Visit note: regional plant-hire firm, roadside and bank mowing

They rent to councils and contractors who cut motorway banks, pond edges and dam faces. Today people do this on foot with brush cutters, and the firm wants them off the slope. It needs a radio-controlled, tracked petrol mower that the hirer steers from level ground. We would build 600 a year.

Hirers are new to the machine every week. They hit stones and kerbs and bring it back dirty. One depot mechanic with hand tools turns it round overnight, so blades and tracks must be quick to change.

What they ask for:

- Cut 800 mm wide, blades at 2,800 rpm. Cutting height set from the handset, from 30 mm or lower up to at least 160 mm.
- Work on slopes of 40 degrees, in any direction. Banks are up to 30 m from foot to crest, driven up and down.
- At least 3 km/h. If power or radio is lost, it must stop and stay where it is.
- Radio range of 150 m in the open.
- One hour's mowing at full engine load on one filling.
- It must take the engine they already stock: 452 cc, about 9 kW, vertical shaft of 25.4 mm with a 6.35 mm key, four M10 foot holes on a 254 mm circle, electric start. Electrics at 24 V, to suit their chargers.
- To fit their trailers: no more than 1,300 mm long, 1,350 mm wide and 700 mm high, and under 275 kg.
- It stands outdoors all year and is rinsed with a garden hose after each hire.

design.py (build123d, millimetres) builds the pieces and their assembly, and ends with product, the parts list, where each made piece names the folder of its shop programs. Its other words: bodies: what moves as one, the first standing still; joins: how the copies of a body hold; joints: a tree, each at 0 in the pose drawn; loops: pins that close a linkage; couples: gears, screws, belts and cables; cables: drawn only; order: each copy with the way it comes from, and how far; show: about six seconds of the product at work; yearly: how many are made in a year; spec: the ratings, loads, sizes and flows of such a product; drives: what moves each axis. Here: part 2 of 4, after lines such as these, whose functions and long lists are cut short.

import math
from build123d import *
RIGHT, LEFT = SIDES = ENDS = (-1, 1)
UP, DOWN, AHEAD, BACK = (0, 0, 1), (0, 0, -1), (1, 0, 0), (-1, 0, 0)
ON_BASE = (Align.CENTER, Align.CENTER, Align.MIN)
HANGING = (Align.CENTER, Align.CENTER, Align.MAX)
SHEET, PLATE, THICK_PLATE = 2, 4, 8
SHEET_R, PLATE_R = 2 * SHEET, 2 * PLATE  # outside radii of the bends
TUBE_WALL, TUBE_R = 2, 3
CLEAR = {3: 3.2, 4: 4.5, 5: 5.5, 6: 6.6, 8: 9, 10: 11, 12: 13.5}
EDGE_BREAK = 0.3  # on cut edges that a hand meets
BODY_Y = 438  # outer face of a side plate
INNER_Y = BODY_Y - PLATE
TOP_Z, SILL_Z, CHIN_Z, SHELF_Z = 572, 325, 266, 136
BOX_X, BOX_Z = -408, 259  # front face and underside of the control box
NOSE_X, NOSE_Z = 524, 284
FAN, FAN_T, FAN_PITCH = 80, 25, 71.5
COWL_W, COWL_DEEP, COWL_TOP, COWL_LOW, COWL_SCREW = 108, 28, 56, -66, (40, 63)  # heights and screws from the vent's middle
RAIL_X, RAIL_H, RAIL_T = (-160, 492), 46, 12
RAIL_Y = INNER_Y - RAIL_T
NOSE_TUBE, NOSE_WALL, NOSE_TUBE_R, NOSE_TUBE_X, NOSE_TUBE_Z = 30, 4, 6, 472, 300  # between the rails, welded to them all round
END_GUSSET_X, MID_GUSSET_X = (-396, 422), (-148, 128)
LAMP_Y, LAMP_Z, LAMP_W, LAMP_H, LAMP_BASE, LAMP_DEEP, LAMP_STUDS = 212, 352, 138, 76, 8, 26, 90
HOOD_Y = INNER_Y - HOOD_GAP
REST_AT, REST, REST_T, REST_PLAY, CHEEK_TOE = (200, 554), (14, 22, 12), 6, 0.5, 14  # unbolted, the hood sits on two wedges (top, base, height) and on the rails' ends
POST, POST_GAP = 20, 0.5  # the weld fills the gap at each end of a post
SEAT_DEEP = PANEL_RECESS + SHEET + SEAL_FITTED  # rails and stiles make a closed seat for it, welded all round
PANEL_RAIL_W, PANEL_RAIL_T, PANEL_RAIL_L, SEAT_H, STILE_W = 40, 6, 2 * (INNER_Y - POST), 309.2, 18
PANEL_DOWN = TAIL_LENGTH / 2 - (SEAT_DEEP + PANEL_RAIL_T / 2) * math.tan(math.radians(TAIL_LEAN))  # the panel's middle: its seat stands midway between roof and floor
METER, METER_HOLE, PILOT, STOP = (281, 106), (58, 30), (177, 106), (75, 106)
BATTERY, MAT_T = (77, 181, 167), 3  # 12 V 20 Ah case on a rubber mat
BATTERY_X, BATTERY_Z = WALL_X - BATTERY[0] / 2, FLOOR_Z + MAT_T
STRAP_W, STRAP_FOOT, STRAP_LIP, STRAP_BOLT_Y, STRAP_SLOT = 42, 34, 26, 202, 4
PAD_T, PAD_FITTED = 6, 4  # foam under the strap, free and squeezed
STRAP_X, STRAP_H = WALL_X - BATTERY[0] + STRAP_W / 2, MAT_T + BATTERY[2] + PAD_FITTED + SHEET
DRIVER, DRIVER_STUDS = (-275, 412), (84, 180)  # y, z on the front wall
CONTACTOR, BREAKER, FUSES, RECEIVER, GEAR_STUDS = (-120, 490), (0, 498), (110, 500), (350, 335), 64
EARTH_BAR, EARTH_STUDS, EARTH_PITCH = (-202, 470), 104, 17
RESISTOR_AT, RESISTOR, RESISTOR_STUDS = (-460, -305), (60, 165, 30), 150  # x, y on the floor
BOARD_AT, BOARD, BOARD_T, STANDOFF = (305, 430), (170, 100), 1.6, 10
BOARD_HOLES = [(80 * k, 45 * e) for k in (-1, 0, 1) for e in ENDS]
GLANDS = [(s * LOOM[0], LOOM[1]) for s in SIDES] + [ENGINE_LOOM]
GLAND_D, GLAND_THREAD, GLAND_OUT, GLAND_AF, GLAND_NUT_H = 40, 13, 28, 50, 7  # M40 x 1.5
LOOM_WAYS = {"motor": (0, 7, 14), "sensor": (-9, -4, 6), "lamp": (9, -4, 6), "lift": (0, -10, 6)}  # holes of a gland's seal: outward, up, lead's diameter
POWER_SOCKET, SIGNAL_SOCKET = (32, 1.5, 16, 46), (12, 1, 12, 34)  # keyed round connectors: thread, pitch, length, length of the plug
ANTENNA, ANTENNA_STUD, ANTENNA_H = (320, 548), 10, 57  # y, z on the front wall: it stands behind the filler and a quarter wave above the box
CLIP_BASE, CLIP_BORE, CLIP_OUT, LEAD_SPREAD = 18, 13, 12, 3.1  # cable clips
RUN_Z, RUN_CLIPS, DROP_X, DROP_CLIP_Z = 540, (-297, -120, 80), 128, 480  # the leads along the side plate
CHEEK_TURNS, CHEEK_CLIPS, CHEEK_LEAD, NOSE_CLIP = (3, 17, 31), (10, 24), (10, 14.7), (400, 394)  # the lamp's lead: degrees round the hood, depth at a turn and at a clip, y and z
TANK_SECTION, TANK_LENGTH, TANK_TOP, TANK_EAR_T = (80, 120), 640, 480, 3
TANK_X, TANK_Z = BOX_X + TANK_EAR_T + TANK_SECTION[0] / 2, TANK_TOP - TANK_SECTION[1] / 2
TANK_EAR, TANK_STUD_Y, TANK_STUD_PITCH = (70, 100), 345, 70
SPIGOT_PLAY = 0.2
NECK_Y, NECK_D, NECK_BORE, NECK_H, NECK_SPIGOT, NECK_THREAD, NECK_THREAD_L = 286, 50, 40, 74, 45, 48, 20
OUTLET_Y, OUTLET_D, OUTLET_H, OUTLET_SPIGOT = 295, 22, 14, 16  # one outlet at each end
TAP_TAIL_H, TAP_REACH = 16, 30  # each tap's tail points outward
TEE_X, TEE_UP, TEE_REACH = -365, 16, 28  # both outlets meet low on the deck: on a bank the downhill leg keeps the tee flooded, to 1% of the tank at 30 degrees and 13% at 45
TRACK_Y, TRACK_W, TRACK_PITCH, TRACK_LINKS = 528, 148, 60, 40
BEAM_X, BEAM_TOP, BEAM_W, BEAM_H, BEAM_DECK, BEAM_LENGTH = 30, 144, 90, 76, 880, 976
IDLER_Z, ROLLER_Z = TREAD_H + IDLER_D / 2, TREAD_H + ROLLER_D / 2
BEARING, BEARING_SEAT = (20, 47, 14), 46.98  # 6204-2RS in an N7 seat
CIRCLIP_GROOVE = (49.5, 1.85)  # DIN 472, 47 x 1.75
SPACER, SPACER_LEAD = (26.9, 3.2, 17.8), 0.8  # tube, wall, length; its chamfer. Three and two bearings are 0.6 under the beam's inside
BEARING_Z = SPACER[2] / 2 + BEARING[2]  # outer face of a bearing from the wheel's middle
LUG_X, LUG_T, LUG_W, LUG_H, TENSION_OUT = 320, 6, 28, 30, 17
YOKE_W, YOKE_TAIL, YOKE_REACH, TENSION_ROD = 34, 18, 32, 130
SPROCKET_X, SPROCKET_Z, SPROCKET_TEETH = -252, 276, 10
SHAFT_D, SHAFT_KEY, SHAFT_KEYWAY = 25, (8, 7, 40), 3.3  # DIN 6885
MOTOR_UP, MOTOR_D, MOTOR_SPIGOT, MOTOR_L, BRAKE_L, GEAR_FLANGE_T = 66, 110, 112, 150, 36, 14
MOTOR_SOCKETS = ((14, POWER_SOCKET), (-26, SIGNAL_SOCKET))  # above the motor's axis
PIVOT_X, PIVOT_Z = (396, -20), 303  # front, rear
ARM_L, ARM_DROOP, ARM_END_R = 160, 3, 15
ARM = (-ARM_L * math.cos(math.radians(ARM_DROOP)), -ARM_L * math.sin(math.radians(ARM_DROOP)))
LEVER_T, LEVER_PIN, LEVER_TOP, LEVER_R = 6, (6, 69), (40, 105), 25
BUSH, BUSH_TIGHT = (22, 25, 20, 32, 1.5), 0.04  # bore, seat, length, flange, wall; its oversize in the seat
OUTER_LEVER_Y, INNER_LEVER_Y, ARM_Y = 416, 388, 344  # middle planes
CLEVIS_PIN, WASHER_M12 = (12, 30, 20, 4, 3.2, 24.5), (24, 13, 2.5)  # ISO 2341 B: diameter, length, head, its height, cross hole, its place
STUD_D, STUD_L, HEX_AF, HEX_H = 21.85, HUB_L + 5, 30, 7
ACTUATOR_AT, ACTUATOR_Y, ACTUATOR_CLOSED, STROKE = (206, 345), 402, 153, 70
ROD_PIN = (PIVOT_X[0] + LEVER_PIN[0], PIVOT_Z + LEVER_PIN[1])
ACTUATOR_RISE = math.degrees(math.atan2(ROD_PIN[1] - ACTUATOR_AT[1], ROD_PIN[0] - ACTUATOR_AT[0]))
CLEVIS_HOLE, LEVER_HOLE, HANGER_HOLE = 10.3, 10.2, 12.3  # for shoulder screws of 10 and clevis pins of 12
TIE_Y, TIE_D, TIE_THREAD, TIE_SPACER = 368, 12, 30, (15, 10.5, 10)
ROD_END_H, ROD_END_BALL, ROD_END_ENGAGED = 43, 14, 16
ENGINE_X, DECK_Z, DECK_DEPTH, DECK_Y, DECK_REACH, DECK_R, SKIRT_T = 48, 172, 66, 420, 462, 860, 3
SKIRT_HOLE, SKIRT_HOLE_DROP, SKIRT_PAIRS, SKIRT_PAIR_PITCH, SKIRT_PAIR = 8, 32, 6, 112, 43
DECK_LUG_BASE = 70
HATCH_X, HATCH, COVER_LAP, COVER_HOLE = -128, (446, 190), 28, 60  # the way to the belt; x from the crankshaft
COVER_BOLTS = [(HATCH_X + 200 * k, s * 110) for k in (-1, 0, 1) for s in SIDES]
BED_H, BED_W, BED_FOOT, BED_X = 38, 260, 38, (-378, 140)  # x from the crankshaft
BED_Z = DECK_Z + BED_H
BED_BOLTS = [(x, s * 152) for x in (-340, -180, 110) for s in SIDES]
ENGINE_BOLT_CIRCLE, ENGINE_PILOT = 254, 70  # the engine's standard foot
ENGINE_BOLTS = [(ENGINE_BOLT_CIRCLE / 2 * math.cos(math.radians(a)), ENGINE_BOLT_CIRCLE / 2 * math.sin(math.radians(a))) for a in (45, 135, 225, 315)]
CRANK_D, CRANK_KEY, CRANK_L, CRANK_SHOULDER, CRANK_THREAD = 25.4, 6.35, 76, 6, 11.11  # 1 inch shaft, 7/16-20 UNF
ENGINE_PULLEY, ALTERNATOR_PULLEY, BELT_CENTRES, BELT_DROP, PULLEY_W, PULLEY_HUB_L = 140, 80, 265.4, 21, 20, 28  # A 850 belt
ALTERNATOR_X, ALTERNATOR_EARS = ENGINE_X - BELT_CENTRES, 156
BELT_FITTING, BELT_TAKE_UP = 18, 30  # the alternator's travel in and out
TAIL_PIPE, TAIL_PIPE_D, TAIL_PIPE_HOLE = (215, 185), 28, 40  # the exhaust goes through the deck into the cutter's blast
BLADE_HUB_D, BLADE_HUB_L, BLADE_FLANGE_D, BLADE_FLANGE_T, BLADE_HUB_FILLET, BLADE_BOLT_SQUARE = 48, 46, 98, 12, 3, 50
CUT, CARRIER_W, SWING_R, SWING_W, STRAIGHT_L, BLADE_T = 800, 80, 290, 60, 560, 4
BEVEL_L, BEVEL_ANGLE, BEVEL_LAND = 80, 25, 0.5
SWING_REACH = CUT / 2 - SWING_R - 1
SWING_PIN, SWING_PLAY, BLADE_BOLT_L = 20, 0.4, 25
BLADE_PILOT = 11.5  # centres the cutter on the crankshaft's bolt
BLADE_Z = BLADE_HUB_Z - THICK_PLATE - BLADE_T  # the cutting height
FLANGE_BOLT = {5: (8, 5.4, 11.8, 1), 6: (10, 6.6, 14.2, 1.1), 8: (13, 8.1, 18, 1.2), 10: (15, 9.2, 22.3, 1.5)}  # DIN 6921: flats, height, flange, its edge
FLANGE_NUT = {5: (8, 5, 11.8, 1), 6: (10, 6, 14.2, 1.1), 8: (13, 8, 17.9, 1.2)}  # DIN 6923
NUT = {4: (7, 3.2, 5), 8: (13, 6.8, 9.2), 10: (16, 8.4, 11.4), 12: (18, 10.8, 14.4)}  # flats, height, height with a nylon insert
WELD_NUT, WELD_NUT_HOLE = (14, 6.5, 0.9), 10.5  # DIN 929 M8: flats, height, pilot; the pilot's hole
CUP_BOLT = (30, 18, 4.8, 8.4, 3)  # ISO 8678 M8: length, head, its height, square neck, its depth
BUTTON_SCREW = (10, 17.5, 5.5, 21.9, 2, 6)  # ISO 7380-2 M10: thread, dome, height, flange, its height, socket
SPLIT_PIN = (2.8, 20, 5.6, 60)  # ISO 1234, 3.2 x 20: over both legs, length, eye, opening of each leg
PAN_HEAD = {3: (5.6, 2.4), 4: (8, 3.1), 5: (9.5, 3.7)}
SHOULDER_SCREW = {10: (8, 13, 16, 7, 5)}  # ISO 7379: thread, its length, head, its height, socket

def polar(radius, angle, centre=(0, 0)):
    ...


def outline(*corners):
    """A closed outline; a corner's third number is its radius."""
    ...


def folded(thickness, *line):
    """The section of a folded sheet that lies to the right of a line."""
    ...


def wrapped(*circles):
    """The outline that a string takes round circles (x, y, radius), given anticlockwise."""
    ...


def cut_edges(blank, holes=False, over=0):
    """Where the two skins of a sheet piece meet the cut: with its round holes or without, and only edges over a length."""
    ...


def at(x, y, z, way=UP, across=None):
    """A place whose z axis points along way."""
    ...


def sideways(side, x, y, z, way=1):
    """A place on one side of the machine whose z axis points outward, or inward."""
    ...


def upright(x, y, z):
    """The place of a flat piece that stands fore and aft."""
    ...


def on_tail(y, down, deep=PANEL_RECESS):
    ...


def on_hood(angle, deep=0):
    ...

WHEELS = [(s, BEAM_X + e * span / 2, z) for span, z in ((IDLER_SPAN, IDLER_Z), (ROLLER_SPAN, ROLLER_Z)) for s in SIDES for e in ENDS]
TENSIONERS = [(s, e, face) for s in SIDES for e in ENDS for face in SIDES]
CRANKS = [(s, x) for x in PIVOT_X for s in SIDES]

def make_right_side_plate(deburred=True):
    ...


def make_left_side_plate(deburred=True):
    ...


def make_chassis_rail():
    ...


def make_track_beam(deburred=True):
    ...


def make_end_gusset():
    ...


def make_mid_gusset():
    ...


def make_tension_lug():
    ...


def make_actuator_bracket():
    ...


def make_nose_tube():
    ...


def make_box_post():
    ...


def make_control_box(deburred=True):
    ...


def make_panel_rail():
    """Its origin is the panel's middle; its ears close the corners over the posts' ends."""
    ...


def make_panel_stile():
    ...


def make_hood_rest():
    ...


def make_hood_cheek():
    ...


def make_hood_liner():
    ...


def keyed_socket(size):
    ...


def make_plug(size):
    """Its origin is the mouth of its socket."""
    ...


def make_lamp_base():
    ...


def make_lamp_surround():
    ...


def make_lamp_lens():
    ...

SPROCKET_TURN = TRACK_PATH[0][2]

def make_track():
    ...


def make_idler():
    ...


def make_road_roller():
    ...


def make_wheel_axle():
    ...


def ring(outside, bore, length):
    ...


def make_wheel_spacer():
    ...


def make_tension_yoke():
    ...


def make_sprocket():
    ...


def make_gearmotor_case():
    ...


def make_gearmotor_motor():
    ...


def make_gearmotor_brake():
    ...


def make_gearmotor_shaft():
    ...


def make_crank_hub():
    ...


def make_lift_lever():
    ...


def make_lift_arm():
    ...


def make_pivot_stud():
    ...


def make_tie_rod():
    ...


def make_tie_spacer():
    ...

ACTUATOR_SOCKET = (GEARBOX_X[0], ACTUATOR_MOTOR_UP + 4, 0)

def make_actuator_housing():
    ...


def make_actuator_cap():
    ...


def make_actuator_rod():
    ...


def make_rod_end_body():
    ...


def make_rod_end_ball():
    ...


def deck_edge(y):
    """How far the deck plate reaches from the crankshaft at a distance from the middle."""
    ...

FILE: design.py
def make_deck_plate(deburred=True):
    flat_y, side_x = DECK_Y - PLATE_R, deck_edge(DECK_Y)
    with BuildPart() as deck:
        extrude(Plane.YZ * folded(PLATE, (-DECK_Y, -DECK_DEPTH), (-DECK_Y, 0, PLATE_R), (DECK_Y, 0, PLATE_R), (DECK_Y, -DECK_DEPTH)), side_x, both=True)
        with BuildSketch():
            with BuildLine():
                for e in ENDS:
                    ThreePointArc((e * deck_edge(flat_y), -flat_y), (e * deck_edge(0), 0), (e * deck_edge(flat_y), flat_y))
                    Line((-deck_edge(flat_y), e * flat_y), (deck_edge(flat_y), e * flat_y))
            make_face()
        extrude(amount=PLATE, dir=DOWN)
        with BuildSketch(), Locations((HATCH_X, 0)):
            RectangleRounded(*HATCH, 30)
        extrude(amount=-PLATE, mode=Mode.SUBTRACT)
        with Locations(*COVER_BOLTS):
            Hole(WELD_NUT_HOLE / 2)
        with Locations(*BED_BOLTS):
            Hole(CLEAR[8] / 2)
        with Locations(TAIL_PIPE):
            Hole(TAIL_PIPE_HOLE / 2)
        with Locations((TEE_X - ENGINE_X, 0)):
            Hole(CLEAR[6] / 2)
        if deburred:  # not the bolts' holes, nor the welded corners
            chamfer(cut_edges(deck.part, holes=True, over=40), EDGE_BREAK)
    return deck.part


def make_belt_cover(deburred=True):
    with BuildPart() as cover:
        with BuildSketch():
            with Locations((HATCH_X, 0)):
                RectangleRounded(*[size + 2 * COVER_LAP for size in HATCH], 20)
            Circle(COVER_HOLE / 2, mode=Mode.SUBTRACT)
            with Locations(*COVER_BOLTS):
                Circle(CLEAR[8] / 2, mode=Mode.SUBTRACT)
        extrude(amount=-SKIRT_T)
        if deburred:
            chamfer(cut_edges(cover.part), EDGE_BREAK)
    return cover.part


SKIRT_SWEEP = 2 * math.degrees(math.asin(DECK_Y / DECK_R))
SKIRT_HOLES = [(k - (SKIRT_PAIRS - 1) / 2) * SKIRT_PAIR_PITCH + e * SKIRT_PAIR / 2 for k in range(SKIRT_PAIRS) for e in ENDS]  # along the arc from its middle


def make_deck_skirt(deburred=True):
    with BuildPart() as skirt:
        with BuildSketch(Plane.XZ), Locations((DECK_R, 0)):
            Rectangle(SKIRT_T, DECK_DEPTH, align=Align.MAX)
        revolve(axis=Axis.Z, revolution_arc=SKIRT_SWEEP)
        with Locations(*[Rot(0, 0, SKIRT_SWEEP / 2 + math.degrees(s / DECK_R)) * at(DECK_R, 0, -SKIRT_HOLE_DROP, AHEAD) for s in SKIRT_HOLES]):
            Cylinder(SKIRT_HOLE / 2, 4 * SKIRT_T, mode=Mode.SUBTRACT)
        if deburred:
            chamfer(cut_edges(skirt.part, holes=True), EDGE_BREAK)
    return skirt.part


def make_deck_lug():
    foot = DECK_Z - PIVOT_Z - ARM[1]
    with BuildPart() as lug:
        with BuildSketch():
            add(wrapped((0, 0, ARM_END_R), (0, foot, DECK_LUG_BASE / 2)))
            split(bisect_by=Plane.XZ.offset(-foot), keep=Keep.BOTTOM)
            Circle(HANGER_HOLE / 2, mode=Mode.SUBTRACT)
        extrude(amount=THICK_PLATE / 2, both=True)
    return lug.part


def make_engine_bed():
    half, foot, flap_w = BED_W / 2, PLATE - BED_H, BED_W - 2 * PLATE_R - 2 * PLATE
    with BuildPart() as bed:
        hat = folded(PLATE, (-half - BED_FOOT, foot), (-half, foot, PLATE), (-half, 0, PLATE_R), (half, 0, PLATE_R), (half, foot, PLATE), (half + BED_FOOT, foot))
        extrude(Plane.YZ.offset(BED_X[0]) * hat, BED_X[1] - BED_X[0])
        rear, front = BED_X[0] - PLATE_R - 2, BED_X[1] + PLATE_R + 2
        extrude(Plane.XZ * folded(PLATE, (rear, foot), (rear, 0, PLATE_R), (front, 0, PLATE_R), (front, foot)), flap_w / 2, both=True)  # flaps that guard the belt
        with BuildSketch():
            Circle(ENGINE_PILOT / 2 + 0.3)
            with Locations(*ENGINE_BOLTS):
                Circle(CLEAR[10] / 2)
            with Locations(*BED_BOLTS):
                Circle(CLEAR[8] / 2)
            with Locations(((BELT_FITTING - BELT_TAKE_UP) / 2 - BELT_CENTRES, 0)):
                SlotCenterToCenter(BELT_FITTING + BELT_TAKE_UP, ALTERNATOR_PULLEY + 12)
                with GridLocations(0, ALTERNATOR_EARS, 1, 2):
                    RectangleRounded(BELT_FITTING + BELT_TAKE_UP + CLEAR[8] + 2, CLEAR[8], 1)  # square ends for the bolts' necks
        extrude(amount=-BED_H, mode=Mode.SUBTRACT)
    return bed.part


def make_blade_hub():
    with BuildPart() as hub:
        Cylinder(BLADE_FLANGE_D / 2, BLADE_FLANGE_T, align=ON_BASE)
        Cylinder(BLADE_HUB_D / 2, BLADE_HUB_L, align=ON_BASE)
        fillet(hub.edges().filter_by(GeomType.CIRCLE).group_by(Axis.Z)[1].sort_by(SortBy.RADIUS)[0], BLADE_HUB_FILLET)
        Hole(CRANK_D / 2)
        chamfer(hub.edges().group_by(Axis.Z)[-1], 1)
        Box(CRANK_D / 2 + CRANK_KEY / 2, CRANK_KEY, BLADE_HUB_L, align=(Align.MIN, Align.CENTER, Align.MIN), mode=Mode.SUBTRACT)
        with GridLocations(BLADE_BOLT_SQUARE, BLADE_BOLT_SQUARE, 2, 2):
            Hole(10 / 2)  # M10
    return hub.part


def hub_holes():
    with BuildSketch() as holes:
        Circle(BLADE_PILOT / 2)
        with GridLocations(BLADE_BOLT_SQUARE, BLADE_BOLT_SQUARE, 2, 2):
            Circle(CLEAR[10] / 2)
    return holes.sketch


def bevel(x, y, way):
    """What the grinder takes off an edge that runs BEVEL_L inward from x; way is the side that the edge faces."""
    back = (BLADE_T + 1 - BEVEL_LAND) / math.tan(math.radians(BEVEL_ANGLE))
    with BuildPart() as wedge:
        extrude(Plane.YZ.offset(x) * outline((y, BEVEL_LAND), (y, BLADE_T + 1), (y - way * back, BLADE_T + 1)), BEVEL_L, dir=BACK)
    return wedge.part


def make_blade_carrier(deburred=True):
    with BuildPart() as carrier:
        with BuildSketch():
            SlotCenterToCenter(2 * SWING_R, CARRIER_W)
            add(hub_holes(), mode=Mode.SUBTRACT)
            with GridLocations(2 * SWING_R, 0, 2, 1):
                Circle(12.3 / 2, mode=Mode.SUBTRACT)
        extrude(amount=THICK_PLATE)
        if deburred:
            chamfer(cut_edges(carrier.part), EDGE_BREAK)
    return carrier.part


def make_straight_blade():
    with BuildPart() as blade:
        with BuildSketch():
            Rectangle(STRAIGHT_L, CARRIER_W)
            add(hub_holes(), mode=Mode.SUBTRACT)
        extrude(amount=BLADE_T)
        with PolarLocations(0, 2):
            add(bevel(STRAIGHT_L / 2, -CARRIER_W / 2, -1), mode=Mode.SUBTRACT)
    return blade.part


def make_swing_blade():
    half = SWING_W / 2
    with BuildPart() as blade:
        with BuildSketch():
            Circle(half)
            Rectangle(SWING_REACH, SWING_W, align=(Align.MIN, Align.CENTER))
            Circle((SWING_PIN + 0.3) / 2, mode=Mode.SUBTRACT)
        extrude(amount=BLADE_T)
        for s in SIDES:
            add(bevel(SWING_REACH, s * half, s), mode=Mode.SUBTRACT)
    return blade.part


def make_blade_bolt():
    shoulder = BLADE_T + SWING_PLAY
    with BuildPart() as bolt:
        Cylinder(12 / 2, BLADE_BOLT_L, align=ON_BASE)  # M12
        chamfer(bolt.edges().group_by(Axis.Z)[-1], 1.2)
        Cylinder(SWING_PIN / 2, shoulder, align=HANGING)
        with BuildSketch(Plane.XY.offset(-shoulder)):
            RegularPolygon(HEX_AF / 2, 6, major_radius=False)
        extrude(amount=-HEX_H)
    return bolt.part


# Bought engine; its origin is on the crankshaft, in the mounting face, with the cylinder pointing forward
SUMP_H, CASE_H, SHROUD_TOP, COLLAR_H, SCREEN_R, CYLINDER_Z = 55, 160, 240, 12, 100, 105
CARBURETTOR, DIPSTICK, STARTER = (118, -212, 135), (-105, -165), (-45, 150)
STARTER_R = 33
ENGINE_SOCKET = (STARTER[0], STARTER[1] + STARTER_R + 2, 105)


def make_engine_block():
    with BuildPart() as block:
        with BuildSketch():
            RectangleRounded(216, 216, 22)
        extrude(amount=18)
        with BuildSketch():
            add(wrapped((0, 0, 112), (70, 0, 85)))
        extrude(amount=CASE_H)
        with BuildSketch(Plane.XY.offset(SUMP_H)):
            add(wrapped((0, 0, 120), (70, 0, 93)))
        extrude(amount=6, both=True)  # the sump's joint
        with BuildSketch(Plane.YZ.offset(120)), Locations((0, CYLINDER_Z)):
            RectangleRounded(110, 90, 25)
        extrude(amount=150)
        with BuildSketch(*[Plane.YZ.offset(168 + 10 * k) for k in range(9)]), Locations((0, CYLINDER_Z)):
            RectangleRounded(160, 110, 15)
        extrude(amount=4)  # cooling fins
        with BuildSketch(Plane.YZ.offset(270)), Locations((0, CYLINDER_Z)):
            RectangleRounded(100, 80, 20)
        extrude(amount=24, taper=10)  # rocker cover
        with Locations(at(CARBURETTOR[0], 0, CARBURETTOR[2], (0, -1, 0))):
            Cylinder(17, -CARBURETTOR[1], align=ON_BASE)  # inlet pipe
        with Locations(CARBURETTOR):
            Box(46, 40, 44)
            Cylinder(30, 48, align=HANGING)  # float bowl
            with Locations((-38, 0, -5)):
                Box(30, 16, 60)  # automatic choke and governor link
        with Locations(at(CARBURETTOR[0], CARBURETTOR[1], CARBURETTOR[2], (0, -1, 0))):
            Cylinder(3.5, 42, align=ON_BASE)  # fuel inlet
        Cylinder(ENGINE_PILOT / 2, PLATE, align=HANGING)
        with Locations((0, 0, SUMP_H)):
            Cylinder(17.6, 2 * SUMP_H, align=HANGING, mode=Mode.SUBTRACT)
        with Locations(*ENGINE_BOLTS):
            Cylinder(10 / 2, 18, align=ON_BASE, mode=Mode.SUBTRACT)
    return block.part


def make_engine_shroud():
    socket = at(*ENGINE_SOCKET, (0, 1, 0)) * keyed_socket(SIGNAL_SOCKET)
    with BuildPart() as shroud:
        extrude(Plane.XY.offset(CASE_H) * outline((-150, -140, 70), (110, -140, 120), (255, -90, 40), (255, 90, 40), (110, 140, 120), (-150, 140, 70)), SHROUD_TOP - CASE_H)
        fillet(shroud.edges().group_by(Axis.Z)[-1], 20)
        with Locations((0, 0, SHROUD_TOP)):
            Cone(SCREEN_R + 20, SCREEN_R + 10, COLLAR_H, align=ON_BASE)
            with Locations((0, 0, COLLAR_H)):
                Cone(SCREEN_R - 2, SCREEN_R - 40, 6, align=ON_BASE)  # fan screen
                with PolarLocations(0, 24), Locations((42, 0, 0), (74, 0, 0)):
                    Box(28, 4.5, 8, align=ON_BASE, mode=Mode.SUBTRACT)
        with BuildSketch(Plane.XY.offset(CASE_H)), Locations((190, -150)):
            RectangleRounded(110, 120, 25)
        extrude(amount=62)  # air cleaner
        with Locations((*STARTER, CASE_H)):
            Cylinder(36, 30, align=ON_BASE)
            Cylinder(STARTER_R, 105, align=HANGING)  # starter motor
        with Locations(at(*ENGINE_SOCKET, (0, 1, 0))):
            Cylinder(9, 8, align=HANGING)
        add(socket)
        with Locations((*DIPSTICK, SHROUD_TOP - 8)):
            Cylinder(13, 150, align=HANGING)  # oil filler tube
        with Locations((DIPSTICK[0] + 12, DIPSTICK[1] + 28, CASE_H)):
            Box(30, 50, 12, rotation=(0, 0, -23), align=ON_BASE)
    return shroud.part


def make_engine_ring():
    with BuildPart() as rim:
        with Locations((0, 0, SHROUD_TOP + COLLAR_H)):
            Cone(SCREEN_R + 10, SCREEN_R + 8, 6, align=ON_BASE)
            Cylinder(SCREEN_R - 2, 6, align=ON_BASE, mode=Mode.SUBTRACT)
        fillet(rim.edges().group_by(Axis.Z)[-1], 3)
    return rim.part


def make_engine_oil_cap():
    with BuildPart() as cap:
        with Locations((*DIPSTICK, SHROUD_TOP - 8)):
            Cylinder(21, 18, align=ON_BASE)
        fillet(cap.edges().group_by(Axis.Z)[-1], 4)
        with Locations((*DIPSTICK, SHROUD_TOP - 8)), PolarLocations(22, 12):
            Cylinder(2.5, 18, align=ON_BASE, mode=Mode.SUBTRACT)  # grip
    return cap.part


def make_engine_muffler():
    with BuildPart() as muffler:
        with BuildSketch(Plane.YZ.offset(60)), Locations((185, 90)):
            SlotOverall(130, 100, rotation=90)
        extrude(amount=200)
        fillet(muffler.edges().group_by(Axis.X)[0] + muffler.edges().group_by(Axis.X)[-1], 10)
        with Locations(at(210, 80, CYLINDER_Z, (0, 1, 0))):
            Cylinder(16, 70, align=ON_BASE)
        with Locations((*TAIL_PIPE, 40)):
            Cylinder(TAIL_PIPE_D / 2, 40 + BED_H + 2 * PLATE, align=HANGING)
            Cylinder(TAIL_PIPE_D / 2 - TUBE_WALL, 40 + BED_H + 2 * PLATE, align=HANGING, mode=Mode.SUBTRACT)
    return muffler.part


CRANK_KEY_L = 60
CRANK_KEY_Z = -(CRANK_SHOULDER + CRANK_L) / 2


def make_crankshaft():
    with BuildPart() as shaft:
        with Locations((0, 0, -CRANK_SHOULDER)):
            Cylinder(17.5, SUMP_H + CRANK_SHOULDER - 0.2, align=ON_BASE)
        Cylinder(CRANK_D / 2 - 0.01, CRANK_L, align=HANGING)
        chamfer(shaft.edges().group_by(Axis.Z)[0], 1)
        with Locations(at(0, 0, -CRANK_L, DOWN)):
            Hole(CRANK_THREAD / 2, 32)
        with BuildSketch(Plane.YZ.offset(CRANK_D / 2 - 3.6)), Locations((0, CRANK_KEY_Z)):
            SlotOverall(CRANK_KEY_L, CRANK_KEY, rotation=90)
        extrude(amount=4, mode=Mode.SUBTRACT)
    return shaft.part


BELT_W, BELT_H, BELT_PITCH_H, BELT_FLANK = 13, 8, 3.3, 20  # V-belt section A


def belt_section(radius, depth):
    low = BELT_W / 2 - depth * math.tan(math.radians(BELT_FLANK))
    top = radius + BELT_PITCH_H
    return outline((top, -BELT_W / 2), (top, BELT_W / 2), (top - depth, low), (top - depth, -low))


def pulley(diameter):
    with BuildPart() as part:
        Cylinder(diameter / 2 + BELT_PITCH_H, PULLEY_W)
        revolve(Plane.XZ * belt_section(diameter / 2, BELT_H + 4), Axis.Z, mode=Mode.SUBTRACT)
    return part.part


def make_engine_pulley():
    with BuildPart() as part:
        add(pulley(ENGINE_PULLEY))
        with Locations((0, 0, BELT_DROP - CRANK_SHOULDER)):
            Cylinder(25, PULLEY_HUB_L, align=HANGING)
        Hole(CRANK_D / 2)
        Box(CRANK_D / 2 + CRANK_KEY / 2, CRANK_KEY, 40, align=(Align.MIN, Align.CENTER, Align.CENTER), mode=Mode.SUBTRACT)
    return part.part


def make_belt():
    big, small = ENGINE_PULLEY / 2, ALTERNATOR_PULLEY / 2
    with BuildPart() as belt:
        path = wrapped((0, 0, big), (-BELT_CENTRES, 0, small)).face().outer_wire()
        sweep(Plane.XZ * belt_section(big, BELT_H), path)
    return belt.part


ALTERNATOR_D, ALTERNATOR_H, ALTERNATOR_EAR_T = 130, 135, 16


def make_alternator_housing():
    with BuildPart() as housing:
        Cylinder(ALTERNATOR_D / 2, ALTERNATOR_H, align=ON_BASE)
        fillet(housing.edges().group_by(Axis.Z)[-1], 14)
        with Locations((0, 0, 30), (0, 0, 85)), PolarLocations(ALTERNATOR_D / 2, 18):
            Box(12, 9, 28, align=ON_BASE, mode=Mode.SUBTRACT)  # vents
        with BuildSketch():
            SlotCenterToCenter(ALTERNATOR_EARS, 28, rotation=90)
        extrude(amount=ALTERNATOR_EAR_T)
        with GridLocations(0, ALTERNATOR_EARS, 1, 2):
            Hole(CLEAR[8] / 2)
        with Locations((0, 0, ALTERNATOR_H)), GridLocations(0, 50, 1, 2):
            Cylinder(6, 14, align=ON_BASE)  # output terminals
        Cylinder(8.6, 60, align=ON_BASE, mode=Mode.SUBTRACT)
    return housing.part


def make_alternator_rotor():
    with BuildPart() as rotor:
        with Locations((0, 0, -BELT_DROP)):
            add(pulley(ALTERNATOR_PULLEY))
            Cylinder(8.5, BELT_DROP + 59.8, align=ON_BASE)
    return rotor.part


# ---------------------------------------------------------------- fuel tank


def make_tank_shell():
    with BuildPart() as shell:
        with BuildSketch(Plane.XZ):
            RectangleRounded(*TANK_SECTION, 2 * TUBE_WALL)
            offset(amount=-TUBE_WALL, mode=Mode.SUBTRACT)
        extrude(amount=TANK_LENGTH / 2, both=True)
        with Locations((0, NECK_Y, 0)):
            Cylinder(NECK_SPIGOT / 2, TANK_SECTION[1], align=ON_BASE, mode=Mode.SUBTRACT)
        with GridLocations(0, 2 * OUTLET_Y, 1, 2):
            Cylinder(OUTLET_SPIGOT / 2, TANK_SECTION[1], align=HANGING, mode=Mode.SUBTRACT)
    return shell.part


def make_tank_end():
    with BuildPart() as end:
        with BuildSketch():
            RectangleRounded(TANK_SECTION[0] - TUBE_WALL, TANK_SECTION[1] - TUBE_WALL, TUBE_R)
        extrude(amount=SHEET)
    return end.part


def make_tank_ear():
    with BuildPart() as ear:
        with BuildSketch():
            with Locations((13, 0)):
                RectangleRounded(*TANK_EAR, 8, align=(Align.MAX, Align.CENTER))
            with GridLocations(0, TANK_STUD_PITCH, 1, 2):
                Circle(CLEAR[6] / 2 + 0.2, mode=Mode.SUBTRACT)
        extrude(amount=TANK_EAR_T)
    return ear.part


def make_filler_neck():
    with BuildPart() as neck:
        Cylinder(NECK_D / 2, NECK_H - NECK_THREAD_L, align=ON_BASE)
        Cylinder(NECK_THREAD / 2, NECK_H, align=ON_BASE)  # M48 x 2
        chamfer(neck.edges().group_by(Axis.Z)[-1], 1.3)
        Cylinder((NECK_SPIGOT - SPIGOT_PLAY) / 2, TUBE_WALL, align=HANGING)
        Hole(NECK_BORE / 2)
    return neck.part


def make_outlet_boss():
    with BuildPart() as boss:
        Cylinder(OUTLET_D / 2, OUTLET_H, align=ON_BASE)
        Cylinder((OUTLET_SPIGOT - SPIGOT_PLAY) / 2, TUBE_WALL, align=HANGING)
        Hole(10 / 2)  # M10 x 1
    return boss.part


def make_fuel_cap():
    with BuildPart() as cap:
        revolve(Plane.XZ * outline(
            (NECK_THREAD / 2, -16), (32, -16), (32, 12, 5), (14, 14, 3), (11, 30), (15, 33), (15, 51, 3), (0, 51), (0, 46), (2, 46), (2, 0), (NECK_THREAD / 2, 0)), Axis.Z)
        with Locations((0, 0, -2)), PolarLocations(34, 10):
            Cylinder(5, 34, mode=Mode.SUBTRACT)
    return cap.part


def make_fuel_tap():
    with BuildPart() as tap:
        Cylinder(10 / 2, 10, align=HANGING)
        with BuildSketch():
            RegularPolygon(17 / 2, 6, major_radius=False)
        extrude(amount=24)
        with Locations(at(0, 0, TAP_TAIL_H, AHEAD)):
            Cylinder(3.5, TAP_REACH, align=ON_BASE)  # hose tail
            Cylinder(2, TAP_REACH, align=ON_BASE, mode=Mode.SUBTRACT)
        with Locations((0, 0, 24)):
            Box(22, 5, 8, align=ON_BASE)  # handle
        with Locations((0, 0, 18)):
            Cylinder(2.5, 28, align=HANGING, mode=Mode.SUBTRACT)
    return tap.part


def make_fuel_tee():
    with BuildPart() as tee:
        Box(14, 16, TEE_UP + 7, align=ON_BASE)
        with Locations(*[at(0, 0, TEE_UP, way) for way in ((0, -1, 0), (0, 1, 0), UP)]):
            Cylinder(3.5, TEE_REACH, align=ON_BASE)  # hose tails
            Cylinder(2, TEE_REACH, align=ON_BASE, mode=Mode.SUBTRACT)
        Cylinder(6 / 2, 10, align=ON_BASE, mode=Mode.SUBTRACT)  # M6
    return tee.part


# ---------------------------------------------------------------- electrics

POLE_Y, POLE_X, POLE_H, POLE_TAP = 75, 22, 10, 12
LUG_PALM, LUG_BARREL, LUG_REACH, LINK_SPREAD = 2, 9.5, 27, 30  # cable lugs for 25 mm2; those of the link are turned apart for its loop
POLE_Z = BATTERY[2] + POLE_H


def make_battery():
    with BuildPart() as battery:
        Box(*BATTERY, align=ON_BASE)
        fillet(battery.edges(), 3)
        with Locations((POLE_X, 0, BATTERY[2])), GridLocations(0, 2 * POLE_Y, 1, 2):
            Box(12, 12, POLE_H, align=ON_BASE)
        with Locations((POLE_X, 0, POLE_Z)), GridLocations(0, 2 * POLE_Y, 1, 2):
            Hole(5 / 2, POLE_TAP)
    return battery.part


def make_battery_mat():
    with BuildPart() as mat:
        Box(BATTERY[0] - 6, 2 * BATTERY[1] - 6, MAT_T, align=ON_BASE)
    return mat.part


def make_battery_strap():
    side, top = BATTERY[1] + PAD_FITTED + SHEET, STRAP_H
    with BuildPart() as strap:
        hat = folded(SHEET, (-side - STRAP_FOOT, SHEET), (-side, SHEET, SHEET), (-side, top, SHEET_R), (side, top, SHEET_R), (side, SHEET, SHEET), (side + STRAP_FOOT, SHEET))
        extrude(Plane.YZ.offset(SHEET_R - STRAP_W / 2) * hat, STRAP_W - SHEET_R)
        rear = -STRAP_W / 2 - SHEET
        extrude(Plane.XZ * folded(SHEET, (rear, top - STRAP_LIP), (rear, top, SHEET_R), (0, top)), BATTERY[1] - 20, both=True)
        with BuildSketch(), GridLocations(0, 2 * STRAP_BOLT_Y, 1, 2):
            SlotCenterToCenter(STRAP_SLOT, CLEAR[6])  # the lip is set against the batteries
        extrude(amount=SHEET, mode=Mode.SUBTRACT)
    return strap.part


def make_battery_pad():
    side, top = BATTERY[1] + PAD_FITTED, STRAP_H - SHEET
    with BuildPart() as pad:
        extrude(Plane.YZ * folded(PAD_T, (-side, top - 80), (-side, top), (side, top), (side, top - 80)), 15, both=True)
        fillet(pad.edges().filter_by(Axis.X).group_by(Axis.Z)[-1], SHEET)
    return pad.part


def make_pole_lug():
    with BuildPart() as lug:
        with BuildSketch():
            SlotCenterPoint((7, 0), (0, 0), 14)
            Circle(CLEAR[5] / 2, mode=Mode.SUBTRACT)
        extrude(amount=LUG_PALM)
        with Locations(at(LUG_REACH, 0, LUG_BARREL / 2 + 0.5, AHEAD)):
            Cylinder(LUG_BARREL / 2, 16, align=HANGING)
    return lug.part


def make_main_board():
    with BuildPart() as board:
        with BuildSketch():
            Rectangle(*BOARD)
            with Locations(*BOARD_HOLES):
                Circle(CLEAR[3] / 2, mode=Mode.SUBTRACT)
        extrude(amount=BOARD_T)
    return board.part


UNIT_FOOT, DRIVER_DEEP = 6, 48  # the foot of each unit on the front wall
DRIVER_POLES = [(x, 60 - 30 * k) for x in (-20, 20) for k in range(5)]
FUSE_PITCH, FUSE_ROWS, FUSES_DEEP, EARTH_DEEP = 30, 24, 22, 12  # three MIDI fuses on one bus


def make_motor_driver():
    with BuildPart() as driver:
        Box(DRIVER_STUDS[0] + 22, DRIVER_STUDS[1] + 20, UNIT_FOOT, align=ON_BASE)
        Box(96, 150, DRIVER_DEEP, align=ON_BASE)
        with Locations((0, 0, 14), (0, 0, 24), (0, 0, 34)), GridLocations(96, 0, 2, 1):
            Box(20, 150, 5, align=ON_BASE, mode=Mode.SUBTRACT)  # fins
        with Locations(*[(x, y, DRIVER_DEEP) for x, y in DRIVER_POLES]):
            Cylinder(7, TERMINAL_H, align=ON_BASE)
        with GridLocations(*DRIVER_STUDS, 2, 2):
            Hole(CLEAR[6] / 2)
    return driver.part


UNIT_POLES, CONTACTOR_DEEP, BREAKER_DEEP, RECEIVER_DEEP, TERMINAL_H = (22, 26), 50, 32, 18, 8


def wall_unit(width, height, depth, poles=(*UNIT_POLES, 2, 2)):
    """A small case on a two-hole foot, with its terminals on top."""
    with BuildPart() as unit:
        with BuildSketch():
            SlotCenterToCenter(GEAR_STUDS, 18)
        extrude(amount=UNIT_FOOT)
        with BuildSketch():
            RectangleRounded(width, height, 6)
        extrude(amount=depth)
        with Locations((0, 0, depth)), GridLocations(*poles):
            Cylinder(4, TERMINAL_H, align=ON_BASE)
        with GridLocations(GEAR_STUDS, 0, 2, 1):
            Hole(CLEAR[5] / 2 + 0.25)
    return unit.part


def make_fuse_block():
    return wall_unit(44, 76, FUSES_DEEP, (FUSE_PITCH, FUSE_ROWS, 2, 3))


def make_earth_bar():
    with BuildPart() as bar:
        with BuildSketch():
            SlotCenterToCenter(EARTH_STUDS, 18, rotation=90)
        extrude(amount=UNIT_FOOT)
        Box(18, 5 * EARTH_PITCH, EARTH_DEEP, align=ON_BASE)
        with Locations((0, 0, EARTH_DEEP)), GridLocations(0, EARTH_PITCH, 1, 5):
            Cylinder(5, TERMINAL_H, align=ON_BASE)
        with GridLocations(0, EARTH_STUDS, 1, 2):
            Hole(CLEAR[5] / 2 + 0.25)
    return bar.part


def make_brake_resistor():
    width, length, height = RESISTOR
    with BuildPart() as resistor:
        Box(width, length - 40, height, align=ON_BASE)
        with Locations((0, 0, height)), GridLocations(8, 0, 7, 1):
            Box(3, length, 3, align=HANGING, mode=Mode.SUBTRACT)  # ribs
        Box(width - 20, length, SHEET, align=ON_BASE)
        with GridLocations(0, RESISTOR_STUDS, 1, 2):
            Hole(CLEAR[5] / 2 + 0.25)
    return resistor.part


def make_contactor():
    return wall_unit(42, 58, CONTACTOR_DEEP)


def make_breaker():
    return wall_unit(42, 70, BREAKER_DEEP)


def make_receiver():
    return wall_unit(42, 50, RECEIVER_DEEP)


def make_antenna():
    with BuildPart() as antenna:
        with Locations(at(0, -6, 14, (0, 1, 0))):
            Cone(5.5, 4, ANTENNA_H + 6, align=ON_BASE)
        fillet(antenna.edges().filter_by(GeomType.CIRCLE), 2)
        Cylinder(9, 4, align=ON_BASE)
        Cylinder(4.5, 14, align=ON_BASE)
        Cylinder(12 / 2, ANTENNA_STUD, align=HANGING)
    return antenna.part


def make_fan():
    with BuildPart() as fan:
        with BuildSketch():
            RectangleRounded(FAN, FAN, 4)
            Circle(FAN / 2 - 2, mode=Mode.SUBTRACT)
            with GridLocations(FAN_PITCH, FAN_PITCH, 2, 2):
                Circle(4.3 / 2, mode=Mode.SUBTRACT)
        extrude(amount=FAN_T)
        Cylinder(17.5, FAN_T - 1, align=ON_BASE)
        with PolarLocations(FAN / 4, 4):
            Box(FAN / 2 - 2, 4, 3, align=ON_BASE)
        with Locations((0, 0, FAN_T / 2 + 1)), PolarLocations(26, 7):
            Box(20, 19, 1.2, rotation=(45, 0, 0))
    return fan.part


def make_vent_cowl():
    """Its origin is the vent's middle, y is up and z outward; it is open below, and its two top seams are welded."""
    half, (screw_x, screw_up) = COWL_W / 2, COWL_SCREW
    with BuildPart() as cowl:
        wrap = folded(SHEET, (-half, 0), (-half, COWL_DEEP, SHEET_R), (half, COWL_DEEP, SHEET_R), (half, 0))
        extrude(Plane.XZ.offset(SHEET_R - COWL_TOP) * wrap, COWL_TOP - SHEET_R - COWL_LOW)
        roof = folded(SHEET, (0, COWL_DEEP), (COWL_TOP, COWL_DEEP, SHEET_R), (COWL_TOP, SHEET, SHEET), (screw_up + 6, SHEET))
        extrude(Plane.YZ * roof, half - SHEET_R, both=True)
        with Locations((0, COWL_TOP + SHEET, 0)):
            Box(60, 20, 3 * SHEET, align=(Align.CENTER, Align.MIN, Align.CENTER), mode=Mode.SUBTRACT)  # room for the isolator's nut
        with Locations((-screw_x, screw_up, 0), (screw_x, screw_up, 0)):
            Cylinder(CLEAR[4] / 2, 3 * SHEET, mode=Mode.SUBTRACT)
    return cowl.part


FILTER, FILTER_T, FILTER_SEAT = 100, 9, 4


def make_air_filter():
    with BuildPart() as cover:
        with BuildSketch():
            RectangleRounded(FILTER, FILTER, 6)
        extrude(amount=FILTER_T)
        chamfer(cover.edges().group_by(Axis.Z)[-1], 2)
        with GridLocations(0, 7, 1, 9):
            Box(FILTER - 20, 4, FILTER_T, align=ON_BASE, mode=Mode.SUBTRACT)
        with Locations((0, 0, FILTER_T)), GridLocations(FAN_PITCH, FAN_PITCH, 2, 2):
            CounterBoreHole(CLEAR[4] / 2, 4.5, FILTER_T - FILTER_SEAT)
    return cover.part


ISOLATOR_POLES = {"main": (12, -12, 4), "control": (12, 1, 2.5)}  # to each side, up, radius

def make_isolator():
    with BuildPart() as isolator:
        Cylinder(22 / 2, 18, align=ON_BASE)
        Box(44, 44, 32, align=HANGING)
        with Locations((0, 0, 18)):
            Box(21, 6, 12, align=ON_BASE)  # key
        for across, up, radius in ISOLATOR_POLES.values():
            with Locations((0, up, -32)), GridLocations(2 * across, 0, 2, 1):
                Cylinder(radius, 12, align=HANGING)
    return isolator.part


def make_isolator_nut():
    with BuildPart() as nut:
        Cylinder(20, 8, align=ON_BASE)
        with PolarLocations(21, 12):
            Cylinder(2.5, 8, align=ON_BASE, mode=Mode.SUBTRACT)
        Hole(22 / 2)
    return nut.part


def make_voltmeter():
    width, height = METER_HOLE
    with BuildPart() as meter:
        Box(width + 6, height + 6, 3, align=ON_BASE)
        Box(width - 0.3, height - 0.3, 22, align=HANGING)
        for s in SIDES:
            edge = s * (width / 2 - 0.15)
            extrude(Plane.XZ * outline((edge, -SHEET), (edge + s * 0.6, -SHEET), (edge, -10)), 6, both=True)  # catches
        with Locations((0, 0, 1)):
            Box(width - 12, height - 10, 2, align=ON_BASE, mode=Mode.SUBTRACT)
            Box(width - 8, height - 6, 1, align=ON_BASE, mode=Mode.SUBTRACT)
    return meter.part


def make_voltmeter_glass():
    with BuildPart() as glass:
        with Locations((0, 0, 1)):
            Box(METER_HOLE[0] - 8, METER_HOLE[1] - 6, 1, align=ON_BASE)
    return glass.part


def make_push_button():
    with BuildPart() as button:
        Cylinder(12.5, 2.5, align=ON_BASE)
        chamfer(button.edges().group_by(Axis.Z)[-1], 0.8)
        Cylinder(11, 16, align=HANGING)
        Cylinder(10, 30, align=HANGING)
        with Locations((0, 0, 1.5)):
            add(ring(18, 17, 1), mode=Mode.SUBTRACT)
        with Locations((0, 0, -30)), GridLocations(11, 0, 2, 1):
            Box(0.5, 2.8, 7, align=HANGING)
    return button.part


def make_pilot_lamp():
    with BuildPart() as bezel:
        Cylinder(13, 2.5, align=ON_BASE)
        chamfer(bezel.edges().group_by(Axis.Z)[-1], 0.8)
        Cylinder(11, 30, align=HANGING)
        add(make_pilot_lens(), mode=Mode.SUBTRACT)
    return bezel.part


def make_pilot_lens():
    with BuildPart() as lens:
        Cylinder(9, 5.5, align=ON_BASE)
        fillet(lens.edges().group_by(Axis.Z)[-1], 2.5)
        Cylinder(10, 1, align=ON_BASE)
    return lens.part


def make_charging_socket():
    with BuildPart() as socket:
        Cylinder(15, 3, align=ON_BASE)
        Cylinder(13, 16, align=ON_BASE)  # screw cap
        chamfer(socket.edges().group_by(Axis.Z)[-1], 1.5)
        Cylinder(11, 16, align=HANGING)
        Cylinder(10, 30, align=HANGING)
    return socket.part


def panel_nut(flats, bore, height=4):
    with BuildPart() as nut:
        with BuildSketch():
            RegularPolygon(flats / 2, 6, major_radius=False)
            Circle(bore / 2, mode=Mode.SUBTRACT)
        extrude(amount=height)
    return nut.part


def make_stop_body():
    with BuildPart() as body:
        Cylinder(14.5, 11, align=ON_BASE)
        fillet(body.edges().group_by(Axis.Z)[-1], 1.2)
        Cylinder(11, 13, align=HANGING)
    return body.part


def make_stop_head():
    with BuildPart() as head:
        revolve(Plane.XZ * outline((0, 11), (9, 11), (9, 14), (13, 14), (13, 20), (17.5, 21), (17.5, 32, 4), (0, 33)), Axis.Z)
    return head.part


def make_stop_contacts():
    with BuildPart() as contacts:
        with Locations((0, 0, -13)):
            Box(29.5, 29.5, 6, align=HANGING)
            with GridLocations(10, 0, 3, 1):
                Box(9.7, 38, 34, align=HANGING)
    return contacts.part


def make_gland(ways):
    with BuildPart() as gland:
        Cylinder(GLAND_AF / 2 - 2, GLAND_OUT, align=ON_BASE)
        fillet(gland.edges().group_by(Axis.Z)[-1], 6)
        with BuildSketch(Plane.XY, Plane.XY.offset(11)):
            RegularPolygon(GLAND_AF / 2, 6, major_radius=False)
        extrude(amount=7)
        Cylinder(GLAND_D / 2, GLAND_THREAD, align=HANGING)
        for across, up, d in ways.values():
            with Locations((across, up, GLAND_OUT)):
                Hole(d / 2)
    return gland.part


def make_cable_clip():
    with BuildPart() as clip:
        Box(CLIP_BASE, CLIP_BASE, 2, align=ON_BASE)
        Box(6, 5, CLIP_OUT, align=ON_BASE)
        with Locations(at(0, 0, CLIP_OUT, AHEAD)):
            Cylinder(CLIP_BORE / 2 + 1.3, 6)
            Cylinder(CLIP_BORE / 2, 6, mode=Mode.SUBTRACT)
    return clip.part


# ---------------------------------------------------------------- standard parts


def hexagon(flats, height):
    with BuildPart() as part:
        with BuildSketch():
            RegularPolygon(flats / 2, 6, major_radius=False)
        extrude(amount=height)
        Cone(flats / 2 + 1.3 * height, flats / 2, height, align=ON_BASE, mode=Mode.INTERSECT)
    return part.part


def flanged_hexagon(flats, height, flange, edge):
    with BuildPart() as part:
        add(hexagon(flats, height))
        revolve(Plane.XZ * outline((0, 0), (flange / 2, 0), (flange / 2, edge), (0, edge + 0.22 * flange)), Axis.Z)
    return part.part


def shank(d, length):
    with BuildPart() as part:
        Cylinder(d / 2, length, align=HANGING)
        chamfer(part.edges().group_by(Axis.Z)[0], min(0.6, 0.12 * d))
    return part.part


def make_flange_bolt(d, length):
    with BuildPart() as bolt:
        add([flanged_hexagon(*FLANGE_BOLT[d]), shank(d, length)])
    return bolt.part


def make_flange_nut(d):
    with BuildPart() as nut:
        add(flanged_hexagon(*FLANGE_NUT[d]))
        Hole(d / 2)
    return nut.part


def make_nut(d, height=None, insert=False):
    flats, usual, with_insert = NUT[d]
    with BuildPart() as nut:
        add(hexagon(flats, height or usual))
        if insert:
            Cylinder(0.47 * flats, with_insert, align=ON_BASE)
        Hole(d / 2)
    return nut.part


def make_weld_nut():
    flats, height, pilot = WELD_NUT
    with BuildPart() as nut:
        add(hexagon(flats, height))
        Cylinder((WELD_NUT_HOLE - 0.2) / 2, pilot, align=HANGING)
        Hole(8 / 2)
    return nut.part


def make_cup_bolt():
    length, head, height, neck, neck_depth = CUP_BOLT
    with BuildPart() as bolt:
        Cylinder(head / 2, height, align=ON_BASE)
        fillet(bolt.edges().group_by(Axis.Z)[-1], height - 0.8)
        Box(neck, neck, neck_depth, align=HANGING)
        add(shank(8, length))
    return bolt.part


def make_pan_screw(d, length):
    head, height = PAN_HEAD[d]
    with BuildPart() as screw:
        Cylinder(head / 2, height, align=ON_BASE)
        fillet(screw.edges().group_by(Axis.Z)[-1], 0.55 * height)
        add(shank(d, length))
        with Locations((0, 0, height)), PolarLocations(0, 2, angular_range=180):
            Box(0.5 * head, 0.12 * head, height, mode=Mode.SUBTRACT)
    return screw.part


def make_shoulder_screw(d, length):
    thread, thread_l, head, height, socket = SHOULDER_SCREW[d]
    with BuildPart() as screw:
        with Locations((0, 0, length)):
            Cylinder(head / 2, height, align=ON_BASE)
        chamfer(screw.edges().group_by(Axis.Z)[-1], 0.7)
        Cylinder(d / 2 - 0.01, length, align=ON_BASE)
        add(shank(thread, thread_l))
        with BuildSketch(Plane.XY.offset(length + height)):
            RegularPolygon(socket / 2, 6, major_radius=False)
        extrude(amount=-0.6 * height, mode=Mode.SUBTRACT)
    return screw.part


def make_button_screw(length):
    d, dome, height, flange, flange_h, socket = BUTTON_SCREW
    with BuildPart() as screw:
        Cylinder(dome / 2, height, align=ON_BASE)
        fillet(screw.edges().group_by(Axis.Z)[-1], height - flange_h - 0.1)
        Cylinder(flange / 2, flange_h, align=ON_BASE)
        add(shank(d, length))
        with BuildSketch(Plane.XY.offset(height)):
            RegularPolygon(socket / 2, 6, major_radius=False)
        extrude(amount=-0.6 * height, mode=Mode.SUBTRACT)
    return screw.part


def make_clevis_pin():
    d, length, head, height, cross_hole, cross_at = CLEVIS_PIN
    with BuildPart() as pin:
        Cylinder(d / 2 - 0.02, length, align=HANGING)
        chamfer(pin.edges().group_by(Axis.Z)[0], 1.5)
        Cylinder(head / 2, height, align=ON_BASE)
        chamfer(pin.edges().group_by(Axis.Z)[-1], 1)
        with Locations((0, 0, -cross_at)):
            Cylinder(cross_hole / 2, head, rotation=(0, 90, 0), mode=Mode.SUBTRACT)
    return pin.part


def make_split_pin():
    """As fitted: its origin is on the axis of the pin that it secures."""
    d, length, eye, opening = SPLIT_PIN
    half = CLEVIS_PIN[0] / 2
    knee = (-half - 1.5, 0)
    with BuildPart() as pin:
        with BuildSketch():
            with Locations((half + eye / 2, 0)):
                Circle(eye / 2)
                Circle((eye - d) / 2, mode=Mode.SUBTRACT)
            with Locations(knee):
                for turn in (180 - opening, 180 + opening):
                    SlotCenterPoint(polar((length + knee[0] - half) / 2, turn), (0, 0), d / 2)
        extrude(amount=d / 2, both=True)
        with Locations(at(knee[0], 0, 0, AHEAD)):
            Cylinder(d / 2 - 0.05, half + 1 - knee[0], align=ON_BASE)
    return pin.part


CENTRE_BOLT_L, END_WASHER = 44.5, (34, 11.5, 4)


def make_centre_bolt():
    with BuildPart() as bolt:
        add([hexagon(16, 7), shank(CRANK_THREAD, CENTRE_BOLT_L)])
    return bolt.part


def make_stud(d, length):
    with BuildPart() as stud:
        Cylinder(d / 2, length, align=ON_BASE)
        chamfer(stud.edges().group_by(Axis.Z)[-1], 0.6)
    return stud.part


def make_key(width, height, length):
    with BuildPart() as key:
        with BuildSketch():
            SlotOverall(length, width)
        extrude(amount=height)
    return key.part


def make_bush():
    bore, outside, length, flange, wall = BUSH
    with BuildPart() as bush:
        Cylinder((outside + BUSH_TIGHT) / 2, length - wall, align=HANGING)
        chamfer(bush.edges().group_by(Axis.Z)[0], 0.4)
        Cylinder(flange / 2, wall, align=ON_BASE)
        Hole(bore / 2)
    return bush.part


def make_circlip():
    outer = CIRCLIP_GROOVE[0] / 2
    with BuildPart() as clip:
        with BuildSketch():
            Circle(outer)
            with Locations((0, -0.9)):
                Circle(outer - 3.5, mode=Mode.SUBTRACT)
            with Locations((0, 3.7 - outer)), GridLocations(13, 0, 2, 1):
                Circle(2.6)
                Circle(1.25, mode=Mode.SUBTRACT)
            Rectangle(7.3, 2 * outer, align=(Align.CENTER, Align.MAX), mode=Mode.SUBTRACT)
        extrude(amount=1.75)
    return clip.part


# ---------------------------------------------------------------- assembly


def beam_face(side, face, x, z, out=0):
    """A place on the outer (1) or inner (-1) flange of a track beam, facing away from it."""
    return sideways(side, x, TRACK_Y + face * (BEAM_W / 2 + out), z, face)


def tension_line(side, end, face, x, way=1):
    """A place on a tension rod's axis, x from the beam's middle."""
    return at(BEAM_X + end * x, side * (TRACK_Y + face * (BEAM_W / 2 + TENSION_OUT)), IDLER_Z, (end * way, 0, 0), UP)


def sprocket_place(side, y):
    return sideways(side, SPROCKET_X, y, SPROCKET_Z) * Rot(0, 0, SPROCKET_TURN if side == RIGHT else 180 - SPROCKET_TURN)


def side_clips(side):
    return [*[sideways(side, x, INNER_Y, RUN_Z, -1) for x in RUN_CLIPS], sideways(side, DROP_X, INNER_Y, DROP_CLIP_Z, -1) * Rot(0, 0, 90)]


def hood_clips(side):
    on_cheek = [(*on_hood(angle, CHEEK_LEAD[1]), angle) for angle in CHEEK_CLIPS]
    return [*[sideways(side, x, HOOD_Y - PLATE, z, -1) * Rot(0, 0, -side * angle) for x, z, angle in on_cheek], at(NOSE_X - SHEET, side * NOSE_CLIP[0], NOSE_CLIP[1], BACK, UP)]


def pole_place(side, end):
    """On a battery's pole, with x along its lug."""
    return Pos(BATTERY_X + POLE_X, side * BATTERY[1] / 2 + end * POLE_Y, BATTERY_Z + POLE_Z) * Rot(0, 0, 180 - side * LINK_SPREAD * (side != end))


def mated(socket_place, size):
    """The place of the plug on a socket."""
    return socket_place * Pos(0, 0, size[2])


def motor_plug(side, k):
    up, size = MOTOR_SOCKETS[k]
    return mated(sideways(side, SPROCKET_X, BODY_Y - MOTOR_L - BRAKE_L, SPROCKET_Z + MOTOR_UP + up, -1), size)


def actuator_place(side):
    return upright(ACTUATOR_AT[0], side * ACTUATOR_Y, ACTUATOR_AT[1]) * Rot(0, 0, ACTUATOR_RISE)


def actuator_plug(side):
    return mated(actuator_place(side) * at(*ACTUATOR_SOCKET, BACK), SIGNAL_SOCKET)


def lamp_plug(side):
    return mated(at(NOSE_X, side * LAMP_Y, LAMP_Z, BACK), SIGNAL_SOCKET)


ENGINE_PLUG = mated(Pos(ENGINE_X, 0, BED_Z) * at(*ENGINE_SOCKET, (0, 1, 0)), SIGNAL_SOCKET)


if __name__ == "__main__":
    rail, beam, end_gusset, mid_gusset, tension_lug = make_chassis_rail(), make_track_beam(), make_end_gusset(), make_mid_gusset(), make_tension_lug()
    bracket, post, panel_rail, cheek, liner = make_actuator_bracket(), make_box_post(), make_panel_rail(), make_hood_cheek(), make_hood_liner()
    lamp_base, lamp_surround, lamp_lens = make_lamp_base(), make_lamp_surround(), make_lamp_lens()
    track, idler, roller, axle, spacer, yoke, sprocket = make_track(), make_idler(), make_road_roller(), make_wheel_axle(), make_wheel_spacer(), make_tension_yoke(), make_sprocket()
    inner_ring, outer_ring, circlip = ring(28.6, BEARING[0], BEARING[2]), ring(BEARING[1], 28.8, BEARING[2]), make_circlip()
    gear_case, motor, brake, shaft, shaft_key = make_gearmotor_case(), make_gearmotor_motor(), make_gearmotor_brake(), make_gearmotor_shaft(), make_key(*SHAFT_KEY)
    hub, lever, arm, bush, pivot_stud, tie_rod, tie_spacer = make_crank_hub(), make_lift_lever(), make_lift_arm(), make_bush(), make_pivot_stud(), make_tie_rod(), make_tie_spacer()
    actuator, actuator_cap, actuator_rod, rod_end, ball = make_actuator_housing(), make_actuator_cap(), make_actuator_rod(), make_rod_end_body(), make_rod_end_ball()
    skirt, deck_lug, swing_blade, blade_bolt = make_deck_skirt(), make_deck_lug(), make_swing_blade(), make_blade_bolt()
    tank_end, tank_ear, outlet_boss, fuel_tap, battery, button = make_tank_end(), make_tank_ear(), make_outlet_boss(), make_fuel_tap(), make_battery(), make_push_button()
    cable_clip, loom_gland, gland_nut, pole_lug = make_cable_clip(), make_gland(LOOM_WAYS), panel_nut(GLAND_AF, GLAND_D, GLAND_NUT_H), make_pole_lug()
    power_plug, signal_plug, stile, hood_rest, clevis_pin, split_pin = make_plug(POWER_SOCKET), make_plug(SIGNAL_SOCKET), make_panel_stile(), make_hood_rest(), make_clevis_pin(), make_split_pin()
    button_screw = {length: make_button_screw(length) for length in (16, 50)}
    bolt = {size: make_flange_bolt(*size) for size in ((5, 12), (6, 12), (8, 16), (8, 20), (10, 20), (10, 25), (10, 50))}
    flange_nut = {d: make_flange_nut(d) for d in FLANGE_NUT}
    screw = {size: make_pan_screw(*size) for size in ((3, 6), (4, 8), (4, 16), (4, 35), (5, 12))}
    vent_cowl = make_vent_cowl()
    pin = {size: make_shoulder_screw(*size) for size in ((10, 30), (10, 40), (10, 60))}
    nut_m10, jam_nut, nut_22, weld_nut, cup_bolt = make_nut(10), make_nut(10, 5), panel_nut(25, 22), make_weld_nut(), make_cup_bolt()
    lock_nut = {d: make_nut(d, insert=True) for d in (4, 8, 12)}
    washer_m10, washer_m12, end_washer = ring(20, 10.5, 2), ring(*WASHER_M12), ring(*END_WASHER)
    tension_rod, stud_m5, stud_m6, standoff = shank(10, TENSION_ROD), make_stud(5, 16), make_stud(6, 16), ring(4.2, 3, STANDOFF)

    wheel_places = [sideways(s, x, TRACK_Y, z) for s, x, z in WHEELS]
    bearing_places = [place * Pos(0, 0, z) for place in wheel_places for z in (-BEARING_Z, SPACER[2] / 2)]
    gearmotors = [sideways(s, SPROCKET_X, BODY_Y, SPROCKET_Z) for s in SIDES]
    actuators = [actuator_place(s) for s in SIDES]
    lamps = [at(NOSE_X, s * LAMP_Y, LAMP_Z, AHEAD) for s in SIDES]
    rod_ends = [upright(x + LEVER_PIN[0], s * TIE_Y, ROD_PIN[1]) * Rot(0, 0, 180 * (x == PIVOT_X[0])) for s, x in CRANKS]
    deck, engine, alternator, cutter, tank = Pos(ENGINE_X, 0, DECK_Z), Pos(ENGINE_X, 0, BED_Z), Pos(ALTERNATOR_X, 0, BED_Z), Pos(ENGINE_X, 0, BLADE_Z), Pos(TANK_X, 0, TANK_Z)
    swings = [cutter * Rot(0, 0, turn) * Pos(SWING_R, 0, BLADE_T) for turn in (0, 180)]
    outlets, behind_panel = [tank * at(0, s * OUTLET_Y, -TANK_SECTION[1] / 2, DOWN, (0, s, 0)) for s in SIDES], at(0, 0, -SHEET, DOWN)
    ball_y = TIE_Y - ROD_END_BALL / 2
    hangers = [at(x + ARM[0], s * (ARM_Y + THICK_PLATE / 2), PIVOT_Z + ARM[1], (0, s, 0), UP) for s, x in CRANKS]
    glands = [at(BOX_X, y, z, AHEAD, (0, 1, 0)) for y, z in GLANDS]

    assembly = Compound(children=[
        Pos(0, -BODY_Y, 0) * make_right_side_plate(),  # Right side plate-1
        Pos(0, BODY_Y, 0) * make_left_side_plate(),  # Left side plate-1
        *[upright(0, s * (RAIL_Y + RAIL_T / 2), SILL_Z) * rail for s in SIDES],  # Chassis rail
        *[Pos(BEAM_X, s * TRACK_Y, BEAM_TOP) * Rot(0, 0, 90 + 90 * s) * beam for s in SIDES],  # Track beam
        *[at(x, s * BODY_Y, SHELF_Z, (s, 0, 0), (0, s, 0)) * end_gusset for s in SIDES for x in END_GUSSET_X],  # End gusset
        *[at(x, s * BODY_Y, SHELF_Z, (s, 0, 0), (0, s, 0)) * mid_gusset for s in SIDES for x in MID_GUSSET_X],  # Mid gusset
        *[beam_face(s, face, BEAM_X + e * LUG_X, IDLER_Z) * Rot(90, 90, 0) * tension_lug for s, e, face in TENSIONERS],  # Tension lug
        *[Pos(ACTUATOR_AT[0], s * ACTUATOR_Y, ACTUATOR_AT[1]) * bracket for s in SIDES],  # Actuator bracket
        upright(NOSE_TUBE_X, 0, NOSE_TUBE_Z) * make_nose_tube(),  # Nose tube-1
        Pos(0, 0, 0) * make_control_box(),  # Control box-1
        *[on_tail(s * (INNER_Y - POST / 2), PANEL_DOWN, POST / 2) * Rot(90, 0, 0) * post for s in SIDES],  # Box post
        *[on_tail(0, PANEL_DOWN, SEAT_DEEP) * Rot(0, 0, turn) * panel_rail for turn in (0, 180)],  # Panel rail
        *[on_tail(s * (PANEL_RAIL_L - STILE_W) / 2, PANEL_DOWN, SEAT_DEEP) * stile for s in SIDES],  # Panel stile
        *[upright(REST_AT[0], s * (INNER_Y - REST_T / 2), REST_AT[1]) * hood_rest for s in SIDES],  # Hood rest
